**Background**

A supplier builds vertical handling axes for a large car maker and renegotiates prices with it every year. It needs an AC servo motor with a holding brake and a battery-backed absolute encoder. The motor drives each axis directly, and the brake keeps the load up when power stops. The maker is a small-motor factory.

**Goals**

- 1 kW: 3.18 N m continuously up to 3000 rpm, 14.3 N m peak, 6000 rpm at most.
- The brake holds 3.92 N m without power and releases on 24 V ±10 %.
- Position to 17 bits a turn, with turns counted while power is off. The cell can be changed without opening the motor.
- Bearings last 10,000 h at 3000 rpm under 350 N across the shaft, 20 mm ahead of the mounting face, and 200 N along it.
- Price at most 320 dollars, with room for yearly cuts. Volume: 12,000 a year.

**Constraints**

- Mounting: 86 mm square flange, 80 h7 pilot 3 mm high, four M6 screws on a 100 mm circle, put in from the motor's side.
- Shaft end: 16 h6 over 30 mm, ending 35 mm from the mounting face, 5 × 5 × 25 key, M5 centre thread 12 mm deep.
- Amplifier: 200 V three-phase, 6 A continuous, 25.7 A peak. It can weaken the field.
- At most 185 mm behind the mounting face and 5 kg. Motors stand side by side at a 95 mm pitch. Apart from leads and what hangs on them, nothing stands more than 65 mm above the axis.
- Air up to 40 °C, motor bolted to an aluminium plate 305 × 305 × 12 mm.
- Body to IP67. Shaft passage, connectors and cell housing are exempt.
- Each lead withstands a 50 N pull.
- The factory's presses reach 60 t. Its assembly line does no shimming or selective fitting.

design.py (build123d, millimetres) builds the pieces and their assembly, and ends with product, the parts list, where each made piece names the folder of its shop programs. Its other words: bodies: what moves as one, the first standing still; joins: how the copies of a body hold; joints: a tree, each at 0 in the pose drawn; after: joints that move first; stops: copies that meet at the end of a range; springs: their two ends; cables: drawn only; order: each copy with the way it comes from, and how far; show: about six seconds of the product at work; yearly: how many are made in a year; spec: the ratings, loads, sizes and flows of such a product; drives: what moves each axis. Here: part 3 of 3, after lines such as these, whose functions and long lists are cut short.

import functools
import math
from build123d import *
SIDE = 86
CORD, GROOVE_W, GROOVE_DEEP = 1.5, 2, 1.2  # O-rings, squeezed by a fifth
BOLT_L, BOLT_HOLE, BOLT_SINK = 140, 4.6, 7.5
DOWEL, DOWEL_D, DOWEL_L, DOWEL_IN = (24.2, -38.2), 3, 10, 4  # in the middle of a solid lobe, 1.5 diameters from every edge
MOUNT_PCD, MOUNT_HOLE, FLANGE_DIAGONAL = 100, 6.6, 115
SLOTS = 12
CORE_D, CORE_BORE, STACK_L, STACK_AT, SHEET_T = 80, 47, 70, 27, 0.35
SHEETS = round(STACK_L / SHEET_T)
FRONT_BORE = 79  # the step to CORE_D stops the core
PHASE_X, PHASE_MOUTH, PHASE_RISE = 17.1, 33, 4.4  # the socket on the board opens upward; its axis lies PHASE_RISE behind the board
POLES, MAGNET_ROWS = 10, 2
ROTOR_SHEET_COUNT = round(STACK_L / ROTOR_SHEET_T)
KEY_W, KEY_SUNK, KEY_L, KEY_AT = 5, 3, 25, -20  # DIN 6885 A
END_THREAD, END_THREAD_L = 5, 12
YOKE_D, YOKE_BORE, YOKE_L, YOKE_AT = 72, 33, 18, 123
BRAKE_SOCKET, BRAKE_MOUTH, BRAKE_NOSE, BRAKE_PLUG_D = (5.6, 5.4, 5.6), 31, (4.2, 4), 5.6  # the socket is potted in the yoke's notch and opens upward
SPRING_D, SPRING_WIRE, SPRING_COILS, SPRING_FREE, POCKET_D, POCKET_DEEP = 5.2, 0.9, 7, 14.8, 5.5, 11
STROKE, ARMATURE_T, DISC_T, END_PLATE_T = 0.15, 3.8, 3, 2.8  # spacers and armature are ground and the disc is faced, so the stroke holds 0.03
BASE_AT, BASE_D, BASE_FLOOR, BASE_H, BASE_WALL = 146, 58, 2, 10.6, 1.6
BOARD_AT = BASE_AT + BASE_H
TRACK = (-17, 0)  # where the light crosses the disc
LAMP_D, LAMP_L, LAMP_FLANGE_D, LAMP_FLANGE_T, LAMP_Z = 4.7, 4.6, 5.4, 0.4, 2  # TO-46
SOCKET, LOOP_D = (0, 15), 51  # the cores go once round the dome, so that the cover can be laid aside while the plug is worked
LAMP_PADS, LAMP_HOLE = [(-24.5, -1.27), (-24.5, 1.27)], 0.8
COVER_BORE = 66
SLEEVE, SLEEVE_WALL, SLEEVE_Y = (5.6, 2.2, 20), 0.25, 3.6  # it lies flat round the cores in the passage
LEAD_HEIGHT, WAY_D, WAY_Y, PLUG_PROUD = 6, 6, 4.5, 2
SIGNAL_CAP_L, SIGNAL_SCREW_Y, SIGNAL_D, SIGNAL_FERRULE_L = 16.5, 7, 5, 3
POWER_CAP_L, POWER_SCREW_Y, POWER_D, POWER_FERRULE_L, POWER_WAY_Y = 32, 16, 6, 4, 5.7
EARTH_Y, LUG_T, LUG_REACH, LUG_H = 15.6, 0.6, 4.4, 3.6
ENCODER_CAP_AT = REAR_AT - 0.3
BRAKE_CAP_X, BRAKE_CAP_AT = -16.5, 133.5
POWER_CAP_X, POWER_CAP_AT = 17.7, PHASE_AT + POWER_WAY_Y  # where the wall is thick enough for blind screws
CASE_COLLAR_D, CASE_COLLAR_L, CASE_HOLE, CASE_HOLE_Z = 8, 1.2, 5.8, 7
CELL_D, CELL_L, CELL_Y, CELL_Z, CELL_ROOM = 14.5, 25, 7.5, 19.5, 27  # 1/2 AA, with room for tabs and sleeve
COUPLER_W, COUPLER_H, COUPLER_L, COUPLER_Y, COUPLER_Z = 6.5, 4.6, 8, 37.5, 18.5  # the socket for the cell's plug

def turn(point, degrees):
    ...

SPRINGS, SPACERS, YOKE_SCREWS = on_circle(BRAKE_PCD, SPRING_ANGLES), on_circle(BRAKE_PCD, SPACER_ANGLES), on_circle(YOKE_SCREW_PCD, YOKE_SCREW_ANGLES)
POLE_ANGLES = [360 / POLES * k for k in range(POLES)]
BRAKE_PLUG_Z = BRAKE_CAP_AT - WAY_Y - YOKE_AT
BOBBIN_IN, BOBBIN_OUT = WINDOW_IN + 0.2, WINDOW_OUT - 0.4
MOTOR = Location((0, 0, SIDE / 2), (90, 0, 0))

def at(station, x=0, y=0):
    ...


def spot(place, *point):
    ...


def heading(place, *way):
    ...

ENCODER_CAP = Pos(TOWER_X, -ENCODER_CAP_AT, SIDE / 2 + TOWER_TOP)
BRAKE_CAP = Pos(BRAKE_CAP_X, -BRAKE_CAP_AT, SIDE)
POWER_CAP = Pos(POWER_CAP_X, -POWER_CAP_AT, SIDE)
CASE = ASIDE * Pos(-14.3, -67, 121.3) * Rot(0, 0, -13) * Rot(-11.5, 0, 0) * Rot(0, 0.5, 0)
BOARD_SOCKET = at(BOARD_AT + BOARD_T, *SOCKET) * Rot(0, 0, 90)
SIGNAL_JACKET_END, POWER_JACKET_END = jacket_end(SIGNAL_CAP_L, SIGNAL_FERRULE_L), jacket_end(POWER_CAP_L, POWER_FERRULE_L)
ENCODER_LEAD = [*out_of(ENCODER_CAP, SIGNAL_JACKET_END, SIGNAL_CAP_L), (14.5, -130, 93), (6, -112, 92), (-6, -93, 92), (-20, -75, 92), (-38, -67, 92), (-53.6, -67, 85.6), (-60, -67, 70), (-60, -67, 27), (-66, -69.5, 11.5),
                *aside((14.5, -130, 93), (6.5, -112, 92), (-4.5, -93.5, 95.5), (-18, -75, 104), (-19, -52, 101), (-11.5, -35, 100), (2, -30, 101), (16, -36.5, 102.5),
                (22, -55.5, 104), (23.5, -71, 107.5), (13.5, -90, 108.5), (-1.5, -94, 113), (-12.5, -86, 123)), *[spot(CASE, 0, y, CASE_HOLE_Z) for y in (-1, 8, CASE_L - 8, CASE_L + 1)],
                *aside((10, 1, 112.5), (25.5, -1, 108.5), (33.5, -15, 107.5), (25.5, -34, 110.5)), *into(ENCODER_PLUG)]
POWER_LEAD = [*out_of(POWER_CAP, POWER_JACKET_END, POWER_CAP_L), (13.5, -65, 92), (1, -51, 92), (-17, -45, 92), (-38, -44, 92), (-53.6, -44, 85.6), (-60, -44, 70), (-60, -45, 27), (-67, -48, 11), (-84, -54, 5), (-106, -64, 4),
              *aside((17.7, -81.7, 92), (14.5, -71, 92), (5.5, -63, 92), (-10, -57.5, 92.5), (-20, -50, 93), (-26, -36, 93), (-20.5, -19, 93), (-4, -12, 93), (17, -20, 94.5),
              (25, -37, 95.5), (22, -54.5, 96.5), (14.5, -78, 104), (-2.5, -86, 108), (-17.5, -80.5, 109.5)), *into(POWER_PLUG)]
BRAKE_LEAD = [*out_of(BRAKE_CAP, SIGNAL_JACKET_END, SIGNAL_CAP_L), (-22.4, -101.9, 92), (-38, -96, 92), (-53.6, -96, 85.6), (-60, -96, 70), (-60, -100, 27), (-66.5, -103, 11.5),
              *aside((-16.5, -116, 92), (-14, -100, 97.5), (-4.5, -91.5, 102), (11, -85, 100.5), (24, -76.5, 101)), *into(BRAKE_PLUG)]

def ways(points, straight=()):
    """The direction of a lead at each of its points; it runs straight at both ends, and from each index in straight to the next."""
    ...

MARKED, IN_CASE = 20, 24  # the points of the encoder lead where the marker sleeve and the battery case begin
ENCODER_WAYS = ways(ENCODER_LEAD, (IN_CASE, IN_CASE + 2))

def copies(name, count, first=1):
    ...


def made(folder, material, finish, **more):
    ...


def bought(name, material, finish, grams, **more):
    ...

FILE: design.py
def o_ring_name(bore):
    """The stock size next under the groove, which stretches it by about 1%."""
    return f"ORING {math.floor(bore - 2 * GROOVE_DEEP)}x{CORD}"


def put(names, way=None, travel=0, **more):
    step = {"put": [names] if isinstance(names, str) else names, **more}
    return {**step, "from": list(way), "travel": travel} if way else step


def cable(d, finish, points, directions):
    return {"d": d, "finish": finish, "through": [["stator", [round(v, 3) for v in p], [round(v, 4) for v in w]] for p, w in zip(points, directions)]}


def wire(d, finish, *stops):
    """A core inside the motor; each stop is (place, point, direction)."""
    return cable(d, finish, [spot(place, *p) for place, p, _ in stops], [heading(place, *w) for place, _, w in stops])


def encoder_pair(side):
    """From the end of the encoder lead's jacket down the tower, and round the dome to the plug."""
    across = 1.6 * side
    station, loop = ENCODER_CAP_AT - SLEEVE_Y, LOOP_D / 2 + across
    return [(ENCODER_CAP, (across, SIGNAL_JACKET_END, LEAD_HEIGHT), (0, -1, 0)), *[(ENCODER_CAP, (across, SLEEVE_Y, z), (0, 0, -1)) for z in (1.5, -SLEEVE[2])],
            *[(MOTOR, (*turn((loop, 0), a), station - 0.6), (*turn((0, -1), a), 0)) for a in range(0, -181, -45)], (BOARD_SOCKET, (2.5 * side, 10, 2.1), (0, -1, 0)), (BOARD_SOCKET, (2.5 * side, 4.65, 2.1), (0, -1, 0))]


def power_core(colour, start, over, end):
    """From the end of the power lead's jacket, in an arch that leaves it slack, down into the plug or the lug."""
    return wire(1.7, colour, (POWER_CAP, (start[0], POWER_JACKET_END, LEAD_HEIGHT + start[1]), (0, -1, 0)), (POWER_CAP, (over, end[1] + 5.2, end[2] + 5.2), (0, -1, 0)), (POWER_CAP, end, (0, 0, -1)))

def lamp_lead(colour, x, y):
    """Sleeved; it leaves under the lamp, runs out along the slot and rises into the board."""
    low, foot = BASE_AT + 0.45, BASE_AT + LAMP_Z
    return wire(0.5, colour, (MOTOR, (TRACK[0], y, foot), (0, 0, -1)), *[(MOTOR, (along, y, low), (-1, 0, 0)) for along in (TRACK[0] - foot + low, x + foot - low)],
                *[(MOTOR, (x, y, z), (0, 0, 1)) for z in (foot, BOARD_AT)])


FRONT, REAR, ABOVE = (0, 1, 0), (0, -1, 0), (0, 0, 1)
PAINT, BLACK, DARK_STEEL = "#1b1a1a paint", "#222121 plastic", "blackened steel"
STATOR_SHEETS, ROTOR_SHEETS = copies("Stator lamination", SHEETS), copies("Rotor lamination", ROTOR_SHEET_COUNT)
COILS, TERMINALS, LINERS = copies("Stator coil", SLOTS), copies("Terminal pin", SLOTS), copies("Slot liner", SLOTS)
ROTOR_PACK = ["Balance plate-1", *ROTOR_SHEETS, "Balance plate-2"]
MAGNETS = copies("Magnet", POLES * MAGNET_ROWS)
AXIS = {"at": [0, 0, SIDE / 2], "axis": list(REAR)}
PLUG_X, CASE_TOP = PHASE_X - POWER_CAP_X, heading(CASE, 0, 0, 1)

product = {
    "name": "AC servo motor, 1 kW, 86 mm flange, with holding brake and absolute encoder",
    "yearly": 12000,
    "pieces": {
        "Front flange": made("front_flange", "aluminium A380", PAINT),
        "Frame": made("frame", "aluminium 6063-T6", PAINT),
        "Rear bracket": made("rear_bracket", "aluminium A380", PAINT),
        "Encoder cover": made("encoder_cover", "aluminium A380", PAINT),
        "Bearing retainer": made("bearing_retainer", "steel DC01", "zinc steel"),
        "Stator lamination": made("stator_lamination", "electrical steel M270-35A", "steel"),  # with insulating bonding varnish on both faces
        "Rotor lamination": made("rotor_lamination", "steel DC01", "steel"),
        "End insulator": made("end_insulator", "PBT-GF30 V0", BLACK),
        "Connection board": made("connection_board", "FR4", "green plastic"),
        "Shaft": made("shaft", "steel C45", "steel"),
        "Balance plate": made("balance_plate", "brass C260", "brass"),
        "Dust shield": made("dust_shield", "stainless steel 304", "stainless steel"),
        "Brake hub": made("brake_hub", "steel C45", "steel"),
        "Brake yoke": made("brake_yoke", "mild steel S235", "zinc steel"),
        "Brake bobbin": made("brake_bobbin", "PBT-GF30 V0", "#e8e2cf plastic"),
        "Brake spring": made("brake_spring", "spring steel", "steel"),
        "Brake spacer": made("brake_spacer", "free-cutting steel 11SMnPb30", DARK_STEEL),
        "Armature": made("armature", "steel DC01", "zinc steel"),
        "Friction disc": made("friction_disc", "bakelite", "#4a3b32 plastic"),  # phenolic friction compound, static friction 0.35 or more on dry steel
        "Brake end plate": made("brake_end_plate", "steel DC01", "zinc steel"),
        "Encoder base": made("encoder_base", "PPS-GF40", BLACK),
        "Encoder hub": made("encoder_hub", "aluminium 6061-T6", "aluminium"),
        "Encoder board": made("encoder_board", "FR4", "green plastic"),
        "Signal cap": made("signal_cap", "PBT-GF30 V0", BLACK),
        "Power cap": made("power_cap", "PBT-GF30 V0", BLACK),
        "Signal seal": made("signal_seal", "rubber NBR", "black rubber"),
        "Power seal": made("power_seal", "rubber NBR", "black rubber"),
        "Battery case": made("battery_case", "ABS", "#bdb9a0 plastic"),
        "Battery lid": made("battery_lid", "ABS", "#bdb9a0 plastic"),
        "Housing bolt": bought(f"motor through bolt M4 x {BOLT_L}, socket head, class 10.9", "steel", DARK_STEEL, 14.5,
                               threads=[{"male": True, "d": 4, "pitch": 0.7, "from": [0, 0, 20 - BOLT_L], "to": [0, 0, -BOLT_L]}]),
        "Cover screw": {"bought": "ISO4762 M4x12", "finish": DARK_STEEL},
        "Retainer screw": {"bought": "ISO10642 M3x8", "finish": DARK_STEEL},
        "Yoke screw": {"bought": "ISO4762 M3x16"},
        "End plate screw": {"bought": "ISO4762 M3x16"},
        "Base screw": {"bought": "ISO4762 M2.5x6"},
        "Hub screw": {"bought": "ISO4762 M3x8"},
        "Board screw": {"bought": "TAPPING 2.2x6.5"},
        "Earth screw": bought("pan screw M3 x 6 with captive toothed washer", "steel", "zinc steel", 0.7, threads=[{"male": True, "d": 3, "pitch": 0.5, "from": [0, 0, 0], "to": [0, 0, -5.6]}]),
        "Cap screw": bought("socket screw M1.6 x 5 with captive spring washer", "steel", DARK_STEEL, 0.2, threads=[{"male": True, "d": 1.6, "pitch": 0.35, "from": [0, 0, 0], "to": [0, 0, -4.5]}]),
        "Dowel": {"bought": f"ISO2338 {DOWEL_D}x{DOWEL_L}"},
        "Flange O-ring": {"bought": o_ring_name(FRONT_BORE), "material": "rubber NBR"},
        "Bracket O-ring": {"bought": o_ring_name(CORE_D), "material": "rubber NBR"},
        "Cover O-ring": {"bought": o_ring_name(COVER_BORE), "material": "rubber NBR"},
        "Lip seal": bought("radial shaft seal 20 x 30 x 5", "rubber NBR", "black rubber", 4),
        "Front bearing outer": {"bought": "BEARING 6004"},
        "Front bearing inner": {"bought": "BEARING 6004"},
        "Rear bearing outer": {"bought": "BEARING 6002"},
        "Rear bearing inner": {"bought": "BEARING 6002"},
        "Circlip": bought("circlip DIN 471 20 x 1.2", "spring steel", DARK_STEEL, 1.3, flexible=True),
        "Wave washer": bought("split bearing preload wave washer 27.2 x 32.6 x 0.35, 3 high when free, 60 N fitted", "spring steel", "steel", 0.65, flexible=True),
        "Output key": bought("parallel key DIN 6885 A 5 x 5 x 25", "steel", "steel", 4.7),
        "Hub key": bought("parallel key DIN 6885 A 5 x 5 x 12", "steel", "steel", 2.1),
        # Coils, slot liners, resins and the magnet band are bought as wire, strip, liquid and tape, and drawn as they end up
        "Stator coil": bought("enamelled copper winding wire 0.6 mm, 48 turns, 0.5 ohm", "copper", "copper", 21),
        "Slot liner": bought("aramid slot paper 0.25, class H", "aramid paper", "#e6dcc0 plastic", 0.6, flexible=True),
        "Terminal pin": bought("tinned brass terminal pin 1 x 7.5, knurled", "brass", "tin", 0.05),
        "Phase socket": bought("keyed three-pole board socket, 2 mm contacts, 250 V 30 A peak, 150 C", "PPS", "#d9a521 plastic", 1.2),
        "Phase plug": bought("keyed three-pole cable plug, 2 mm contacts, 250 V 30 A peak, 150 C", "PPS", "#d9a521 plastic", 1.6),
        "Stator resin": bought("filled epoxy potting resin, class F", "epoxy", "#8a6a3c plastic", 88),
        "Magnet": bought("sintered NdFeB loaf magnet 35 x 11.6 x 3, N42SH, nickel plated", "NdFeB", "nickel", 7.3),
        "Magnet band": bought("epoxy glass banding tape", "glass fibre tape", "#d8cf9e plastic", 9),
        "Brake coil": bought("enamelled copper winding wire 0.265 mm, 690 turns, 36 ohm, 24 V 16 W", "copper", "copper", 57),
        "Brake socket": bought("keyed two-pole socket for potting, 30 V 3 A, 150 C", "PPS", BLACK, 0.3),
        "Brake plug": bought("keyed two-pole cable plug, 30 V 3 A, 150 C", "PPS", BLACK, 0.6),
        "Brake resin": bought("filled epoxy potting resin, class F, for the brake", "epoxy", "#8a6a3c plastic", 1.7),
        "Encoder lamp": bought("infrared LED 850 nm with collimating lens, TO-46, 20 mA, 125 C", "steel", "nickel", 0.3),
        "Fixed grating": bought("chromium-on-glass grating 6 x 6 x 0.5", "glass", "clear", 0.05),
        "Code disc": bought("chromium-on-glass code disc 40 x 12 x 1, 17 bit", "glass", "clear", 2.9),
        "Counting magnet": bought("two-pole ferrite ring magnet 18 x 12 x 1", "ferrite", "dark grey plastic", 0.7),
        "Photodiode array": bought("nonius photodiode array chip, optical QFN-32, 125 C", "epoxy", BLACK, 0.07),
        "Encoder socket": bought("JST GH socket SM06B-GHS-TB", "PA6", "#efe9d6 plastic", 0.3),
        "Encoder plug": bought("JST GH plug GHR-06V-S", "PBT", "white plastic", 0.2),
        "Earth lug": bought("upright ring terminal M3 for 1.25 mm2", "copper", "tin", 0.2),
        "Lithium cell": bought("primary lithium cell 1/2 AA 3.6 V with leads", "steel", "#6b3fa0 plastic", 9),
        "Battery plug": bought("keyed two-pole wire-to-wire connector, 2 mm pitch", "PA6", "white plastic", 0.1),
        "Battery socket": bought("keyed two-pole wire-to-wire connector, 2 mm pitch", "PA6", "white plastic", 0.2),
        "Cell pad": bought("self-adhesive foam pad 8 x 10 x 3", "foam", "dark grey rubber", 0.03),
        "Signal ferrule": bought("crimp ferrule for a 5 mm cable, 3 long", "brass", "tin", 0.5),
        "Power ferrule": bought("crimp ferrule for a 6 mm cable, 4 long", "brass", "tin", 0.9),
        "Tower sleeve": bought("insulating sleeve 4 x 0.25, 20 long", "silicone", "white rubber", 0.1),
        "Power connector": bought("round four-pole cable plug, 2.4 mm contacts, 250 V 30 A", "PA6", BLACK, 16),
        "Power connector ring": bought("round four-pole cable plug, 2.4 mm contacts, 250 V 30 A", "zinc", "chrome", 7),
        "Encoder connector": bought("shielded ten-way cable plug", "steel", "nickel", 9),
        "Brake connector": bought("round two-pole cable plug 30 V 3 A", "brass", "nickel", 8),
        "Rear cable tie": bought("cable tie 4 x 120", "PA6", BLACK, 0.8, flexible=True),
        "Side cable tie": bought("cable tie 4 x 100", "PA6", BLACK, 0.7, flexible=True),
        "Case strap": bought("hook-and-loop strap 12 x 150 with M5 eyelet", "PA6", BLACK, 2, flexible=True),
        "Marker sleeve": bought("cable marker sleeve 6 x 19", "PVC", "#c3c8dc plastic", 0.2),
        "Type label": bought("blank polyester label 25.5 x 12.5", "PET", "#bcbcc0 plastic", 0.07),
        "Warning label": bought("blank polyester label 28.5 x 10.5", "PET", "#e8e016 plastic", 0.06),
        "Inspection dot": bought("round label 6.5", "PET", "#1fae6a plastic", 0.01),
        "Rating label": bought("blank polyester label 50 x 26", "PET", "#d4d4d6 plastic", 0.3),
    },
    "bodies": {
        "stator": ["Front flange-1"],
        "rotor": ["Shaft-1", "Output key-1", *ROTOR_SHEETS, *copies("Balance plate", 2), *MAGNETS, "Magnet band-1", "Front bearing inner-1", "Rear bearing inner-1", "Circlip-1", "Dust shield-1",
                  "Brake hub-1", "Hub key-1", "Encoder hub-1", "Code disc-1", "Counting magnet-1", "Hub screw-1"],
        "armature": ["Armature-1"],
        "disc": ["Friction disc-1"],
    },
    "joins": [
        # Screws without a lock washer go in with thread locker, which is no join here
        *[[*pair, "glue"] for pack in (STATOR_SHEETS, ROTOR_PACK) for pair in zip(pack, pack[1:])],  # their varnish bonds each pack in the oven
        *[[sheet, "Frame-1", "press"] for sheet in STATOR_SHEETS],
        *[[name, "Shaft-1", "press"] for name in (*ROTOR_PACK, "Front bearing inner-1", "Rear bearing inner-1", "Brake hub-1", "Output key-1", "Hub key-1")],
        *[[name, "Stator resin-1", "glue"] for name in (*COILS, *LINERS, *copies("End insulator", 2), STATOR_SHEETS[0], STATOR_SHEETS[-1], "Frame-1")],
        *[[name, "End insulator-2", "press"] for name in TERMINALS],  # held by their knurl, which isn't drawn, then by solder and resin
        *[[coil, pin, "solder"] for coil, pin in zip(COILS, TERMINALS)],
        *[[name, "Connection board-1", "solder"] for name in (*TERMINALS, "Phase socket-1")],
        *[[name, ROTOR_SHEETS[(2 * (k // POLES) + 1) * ROTOR_SHEET_COUNT // (2 * MAGNET_ROWS)], "glue"] for k, name in enumerate(MAGNETS)],  # to every sheet under it
        *[[name, "Magnet band-1", "glue"] for name in MAGNETS],
        ["Dowel-1", "Front flange-1", "press"], ["Dowel-2", "Rear bracket-1", "press"], ["Lip seal-1", "Front flange-1", "press"],
        ["Brake coil-1", "Brake bobbin-1", "tie"], ["Brake bobbin-1", "Brake resin-1", "glue"], ["Brake resin-1", "Brake yoke-1", "glue"], ["Brake socket-1", "Brake resin-1", "glue"],
        ["Encoder lamp-1", "Encoder base-1", "glue"], ["Fixed grating-1", "Encoder base-1", "glue"], ["Code disc-1", "Encoder hub-1", "glue"], ["Counting magnet-1", "Code disc-1", "glue"],
        ["Photodiode array-1", "Encoder board-1", "solder"], ["Encoder socket-1", "Encoder board-1", "solder"],
        ["Encoder plug-1", "Encoder socket-1", "press"],  # it has a latch, and is reached with the cover off
        ["Phase plug-1", "Phase socket-1", "press"], ["Brake plug-1", "Brake socket-1", "press"],  # their contacts grip them; they are reached with the cap off
        ["Battery lid-1", "Battery case-1", "snap"], ["Cell pad-1", "Battery lid-1", "glue"], ["Case strap-1", "Battery case-1", "tie"],
        *[[name, "Encoder cover-1", "glue"] for name in ("Type label-1", "Warning label-1", "Inspection dot-1")], ["Rating label-1", "Frame-1", "glue"],
    ],
    "joints": [
        {"name": "brake", "type": "slide", "on": "stator", "moves": "armature", **AXIS, "range": [0, STROKE]},  # the brake coil pulls it, the springs push it back
        {"name": "shaft", "type": "hinge", "on": "stator", "moves": "rotor", **AXIS, "after": {"brake": STROKE}},
        {"name": "disc float", "type": "slide", "on": "rotor", "moves": "disc", **AXIS, "range": [0, STROKE], "after": {"brake": STROKE}},
    ],
    "stops": [
        {"joint": "brake", "at": 0, "between": ["Armature-1", "Friction disc-1"]},
        {"joint": "brake", "at": STROKE, "between": ["Armature-1", "Brake yoke-1"]},
        {"joint": "disc float", "at": 0, "between": ["Friction disc-1", "Brake end plate-1"]},
        {"joint": "disc float", "at": STROKE, "between": ["Friction disc-1", "Armature-1"]},
    ],
    "springs": [{"copy": f"Brake spring-{k}", "from": ["armature", spot(MOTOR, x, y, YOKE_AT - STROKE)], "to": ["stator", spot(MOTOR, x, y, YOKE_AT + POCKET_DEEP)]} for k, (x, y) in enumerate(SPRINGS, 1)],
    "drives": [
        {"joint": "shaft", "by": ["Stator coil-1", "Magnet-1"], "rated": 3.18, "peak": 14.3, "speed": 6000 * 6, "brake": True},  # by all coils and magnets; rated up to 3000 rpm
    ],
    # Supplies, all but the cell's 3.6 V from the amplifier's cabinet, which is a product of its own:
    #   200 V three-phase, 6 A rated and 25.7 A peak: power connector, power lead (4 x 1.25 mm2), phase plug and socket, connection board, coils; earth to its own screw in the frame.
    #   24 V, 0.67 A: brake relay, brake connector, brake lead (2 x 0.5 mm2), brake plug and socket, brake coil. The brake closes when this current stops.
    #   5 V, 0.15 A, and the RS-485 pair: encoder connector, encoder lead (3 x 2 x 0.13 mm2, shielded), J1 of the encoder board, which feeds lamp and sensors.
    #   3.6 V, under 0.1 mA: the cell in the battery case, its keyed plug, third pair of the encoder lead, turn counter.
    #   The motor has no stop button and no fuse: the amplifier limits current and heat, and its stop input cuts the phases and the brake relay.
    # Each of the encoder lead's three pairs is one strand here, and its shield is left out
    "cables": [
        cable(POWER_D, "#2b2b2c rubber", POWER_LEAD, ways(POWER_LEAD)),
        cable(SIGNAL_D, "#2b2b2c rubber", BRAKE_LEAD, ways(BRAKE_LEAD)),
        cable(SIGNAL_D, "#303032 rubber", ENCODER_LEAD, ENCODER_WAYS),
        power_core("red plastic", (-1.2, 0), -2.9, (PLUG_X - 2.3, POWER_WAY_Y, PLUG_PROUD)),
        power_core("white plastic", (0, -1.2), 1.9, (PLUG_X + 0.5, POWER_WAY_Y - 2, PLUG_PROUD)),
        power_core("black plastic", (1.2, 0), 3.7, (PLUG_X + 2.3, POWER_WAY_Y + 0.6, PLUG_PROUD)),
        power_core("green plastic", (0, 1.2), 0, (0, EARTH_Y - LUG_REACH, LUG_H)),
        *[wire(1.3, "yellow plastic", (BRAKE_CAP, (side, SIGNAL_JACKET_END, LEAD_HEIGHT), (0, -1, 0)), (BRAKE_CAP, (side, SIGNAL_JACKET_END - 4, PLUG_PROUD), (0, 0, -1))) for side in (-0.8, 0.8)],
        *[wire(0.3, "copper", *[(at(YOKE_AT), (x, y, BRAKE_PLUG_Z), (0, 1, 0)) for y in (math.sqrt((BOBBIN_OUT / 2) ** 2 - x**2), BRAKE_MOUTH - BRAKE_SOCKET[1])]) for x in (BRAKE_CAP_X - 1, BRAKE_CAP_X + 1)],
        *[wire(1.5, colour, *encoder_pair(side)) for side, colour in ((-1, "red plastic"), (1, "blue plastic"))],
        wire(1.5, "#d67fb0 plastic", (CASE, (0, COUPLER_Y + COUPLER_L, COUPLER_Z), (0, 1, 0)), (CASE, (0, COUPLER_Y + COUPLER_L + 5.7, (COUPLER_Z + CASE_HOLE_Z) / 2), (0, 0, -1)),
             (CASE, (0, COUPLER_Y + COUPLER_L, CASE_HOLE_Z), (0, -1, 0)), *[(Pos(), ENCODER_LEAD[k], -ENCODER_WAYS[k]) for k in range(IN_CASE + 1, 0, -1)], *encoder_pair(0)),
        *[lamp_lead(colour, *pad) for pad, colour in zip(LAMP_PADS, ("black plastic", "red plastic"))],
        *[wire(1, colour, *[(CASE, (side, y, COUPLER_Z), (0, 1, 0)) for y in (CELL_Y + CELL_L, COUPLER_Y - 2.5)]) for side, colour in ((1, "red plastic"), (-1, "black plastic"))],
    ],
    "order": [
        put("Shaft-1"),
        {"group": "rotor pack", "steps": [put(ROTOR_PACK[0]), *[put(name, REAR, 10) for name in ROTOR_PACK[1:]]]},  # stacked on a keyed mandrel and baked
        put("@rotor pack", REAR, 135),
        *[put(name, heading(MOTOR, *turn((1, 0), POLE_ANGLES[k % POLES]), 0), 10) for k, name in enumerate(MAGNETS)],
        put("Magnet band-1", in_place="wound"),
        put("Hub key-1", ABOVE, 25),
        put("Brake hub-1", REAR, 50),
        put("Dust shield-1", REAR, 25),
        put(["Rear bearing inner-1", "Rear bearing outer-1"], REAR, 25),
        {"group": "flange", "steps": [
            put("Front flange-1"),
            put("Dowel-1", REAR, 15),
            put("Flange O-ring-1", in_place="opened"),
            put(["Front bearing inner-1", "Front bearing outer-1"], REAR, 20),
            put("Bearing retainer-1", REAR, 10),
            put(copies("Retainer screw", 3), REAR, 15),
        ]},
        put("@flange", FRONT, 60),  # a sleeve through the seal's bore presses the inner ring on, while the bare rotor stands on an anvil
        put("Circlip-1", in_place="opened"),
        {"group": "stator", "steps": [
            put(STATOR_SHEETS[0]),
            *[put(name, REAR, 10) for name in STATOR_SHEETS[1:]],  # stacked on two pins and baked
            put(LINERS, REAR, 75),
            put("End insulator-1", FRONT, 10),
            put("End insulator-2", REAR, 10),
            put(TERMINALS, REAR, 10),
            put(COILS, in_place="wound"),
            {"group": "connection", "steps": [put("Connection board-1"), put("Phase socket-1", REAR, 8)]},
            put("@connection", REAR, 10),
            put("Frame-1", FRONT, 105),  # heated to 180 C; the fixture's pin through the outlet clocks it on the socket
            put("Stator resin-1", in_place="poured"),
        ]},
        put("@stator", REAR, 160),  # on guide posts, against the magnets' pull
        {"group": "bracket", "steps": [
            put("Rear bracket-1"),
            put("Dowel-2", FRONT, 15),
            put("Wave washer-1", in_place="opened"),
            {"group": "magnet", "steps": [
                put("Brake yoke-1"),
                {"group": "winding", "steps": [put("Brake bobbin-1"), put("Brake coil-1", in_place="wound")]},
                put("@winding", FRONT, 20),
                put("Brake socket-1", FRONT, 15),
                put("Brake resin-1", in_place="poured"),
            ]},
            put("@magnet", FRONT, 35),
            put(copies("Yoke screw", 3), FRONT, 35),
            put(copies("Brake spring", 6), FRONT, 30),
            put("Armature-1", FRONT, 20),
            put(copies("Brake spacer", 3), FRONT, 20),
            put("Friction disc-1", FRONT, 15),
            put("Brake end plate-1", FRONT, 15),
            put(copies("End plate screw", 3), FRONT, 25),
            put(["Bracket O-ring-1", "Cover O-ring-1"], in_place="opened"),  # greased, like the flange's
        ]},
        put("@bracket", REAR, 50),  # 24 V from a test plug frees the disc; bearing and spigot centre it, and the shaft is turned until the coned teeth enter
        put(copies("Housing bolt", 4), REAR, BOLT_L + 10),
        put("Lip seal-1", FRONT, 40),
        {"group": "optics", "steps": [put("Encoder base-1"), put("Encoder lamp-1", FRONT, 10), put("Fixed grating-1", REAR, 10)]},
        put("@optics", REAR, 15),
        put(copies("Base screw", 3), REAR, 20),
        put("Encoder hub-1", REAR, 15),
        put("Hub screw-1", REAR, 15),
        put("Code disc-1", REAR, 8),  # its tracks are centred within 0.005 under a camera, on the turning shaft, before the glue is cured
        put("Counting magnet-1", REAR, 8),
        {"group": "board", "steps": [put("Encoder board-1"), put("Photodiode array-1", FRONT, 8), put("Encoder socket-1", REAR, 8)]},
        put("@board", REAR, 12),
        put(copies("Board screw", 3), REAR, 15),
        {"group": "cover", "steps": [put("Encoder cover-1"), put("Tower sleeve-1", ABOVE, 30)]},  # the encoder lead's plug, sleeve and cores are passed down the tower
        put("Encoder plug-1", (-1, 0, 0), 8),  # with the cover lying beside the motor; the poles' zero is then measured and stored
        put("@cover", REAR, 20),
        put(copies("Cover screw", 4), REAR, 30),
        # Plugs, lug, ferrules, seals, sleeves, battery case and connectors come ready on their leads
        put(["Phase plug-1", "Brake plug-1"], ABOVE, 25),
        put("Earth lug-1", ABOVE, 15),
        put("Earth screw-1", ABOVE, 15),
        put([*copies("Signal seal", 2), "Power seal-1", *copies("Signal ferrule", 2), "Power ferrule-1"], ABOVE, 15),
        put([*copies("Signal cap", 2), "Power cap-1"], ABOVE, 15),
        put(copies("Cap screw", 6), ABOVE, 20),
        put("Output key-1", ABOVE, 15),
        put(["Type label-1", "Warning label-1", "Inspection dot-1"], REAR, 10),
        put("Rating label-1", (1, 0, 0), 10),
        put("Marker sleeve-1", in_place="threaded"),
        put("Brake connector-1", ABOVE, 30),
        put(["Power connector-1", "Power connector ring-1"], ABOVE, 30),
        put("Encoder connector-1", ABOVE, 30),
        {"group": "battery", "steps": [
            put("Battery case-1"),
            put("Signal ferrule-3", CASE_TOP, 30),
            put("Lithium cell-1", CASE_TOP, 25),
            put(["Battery plug-1", "Battery socket-1"], CASE_TOP, 20),
            {"group": "lid", "steps": [put("Battery lid-1"), put("Cell pad-1", heading(CASE, 0, 0, -1), 20)]},
            put("@lid", CASE_TOP, 20),
        ]},
        put("@battery", CASE_TOP, 30),
        put(["Rear cable tie-1", "Side cable tie-1", "Case strap-1"], in_place="tied"),
    ],
    "show": [
        {"move": {"brake": STROKE}, "seconds": 0.4},
        {"move": {"disc float": STROKE / 2}, "seconds": 0.2},
        {"move": {"shaft": 1080}, "seconds": 2.2},
        {"move": {"shaft": 900}, "seconds": 0.8},
        {"move": {"shaft": 0}, "seconds": 1.8},
        {"move": {"disc float": 0}, "seconds": 0.2},
        {"move": {"brake": 0}, "seconds": 0.4},
    ],
    "spec": {
        "grams": 4400, "volts": 200, "watts": 1000,
        "ip": 67,  # of the motor's body only, not of shaft passage, connectors and battery case
        "mates": [["Front flange-1", f"PCD {MOUNT_PCD}"], ["Shaft-1", f"M{END_THREAD}"]],
        "loads": [{"joint": "shaft", "newton_metres": 14.3}, {"on": "Shaft-1", "newtons": 350, "way": [0, 0, -1], "at": spot(MOTOR, 0, 0, KEY_AT)}],
    },
}
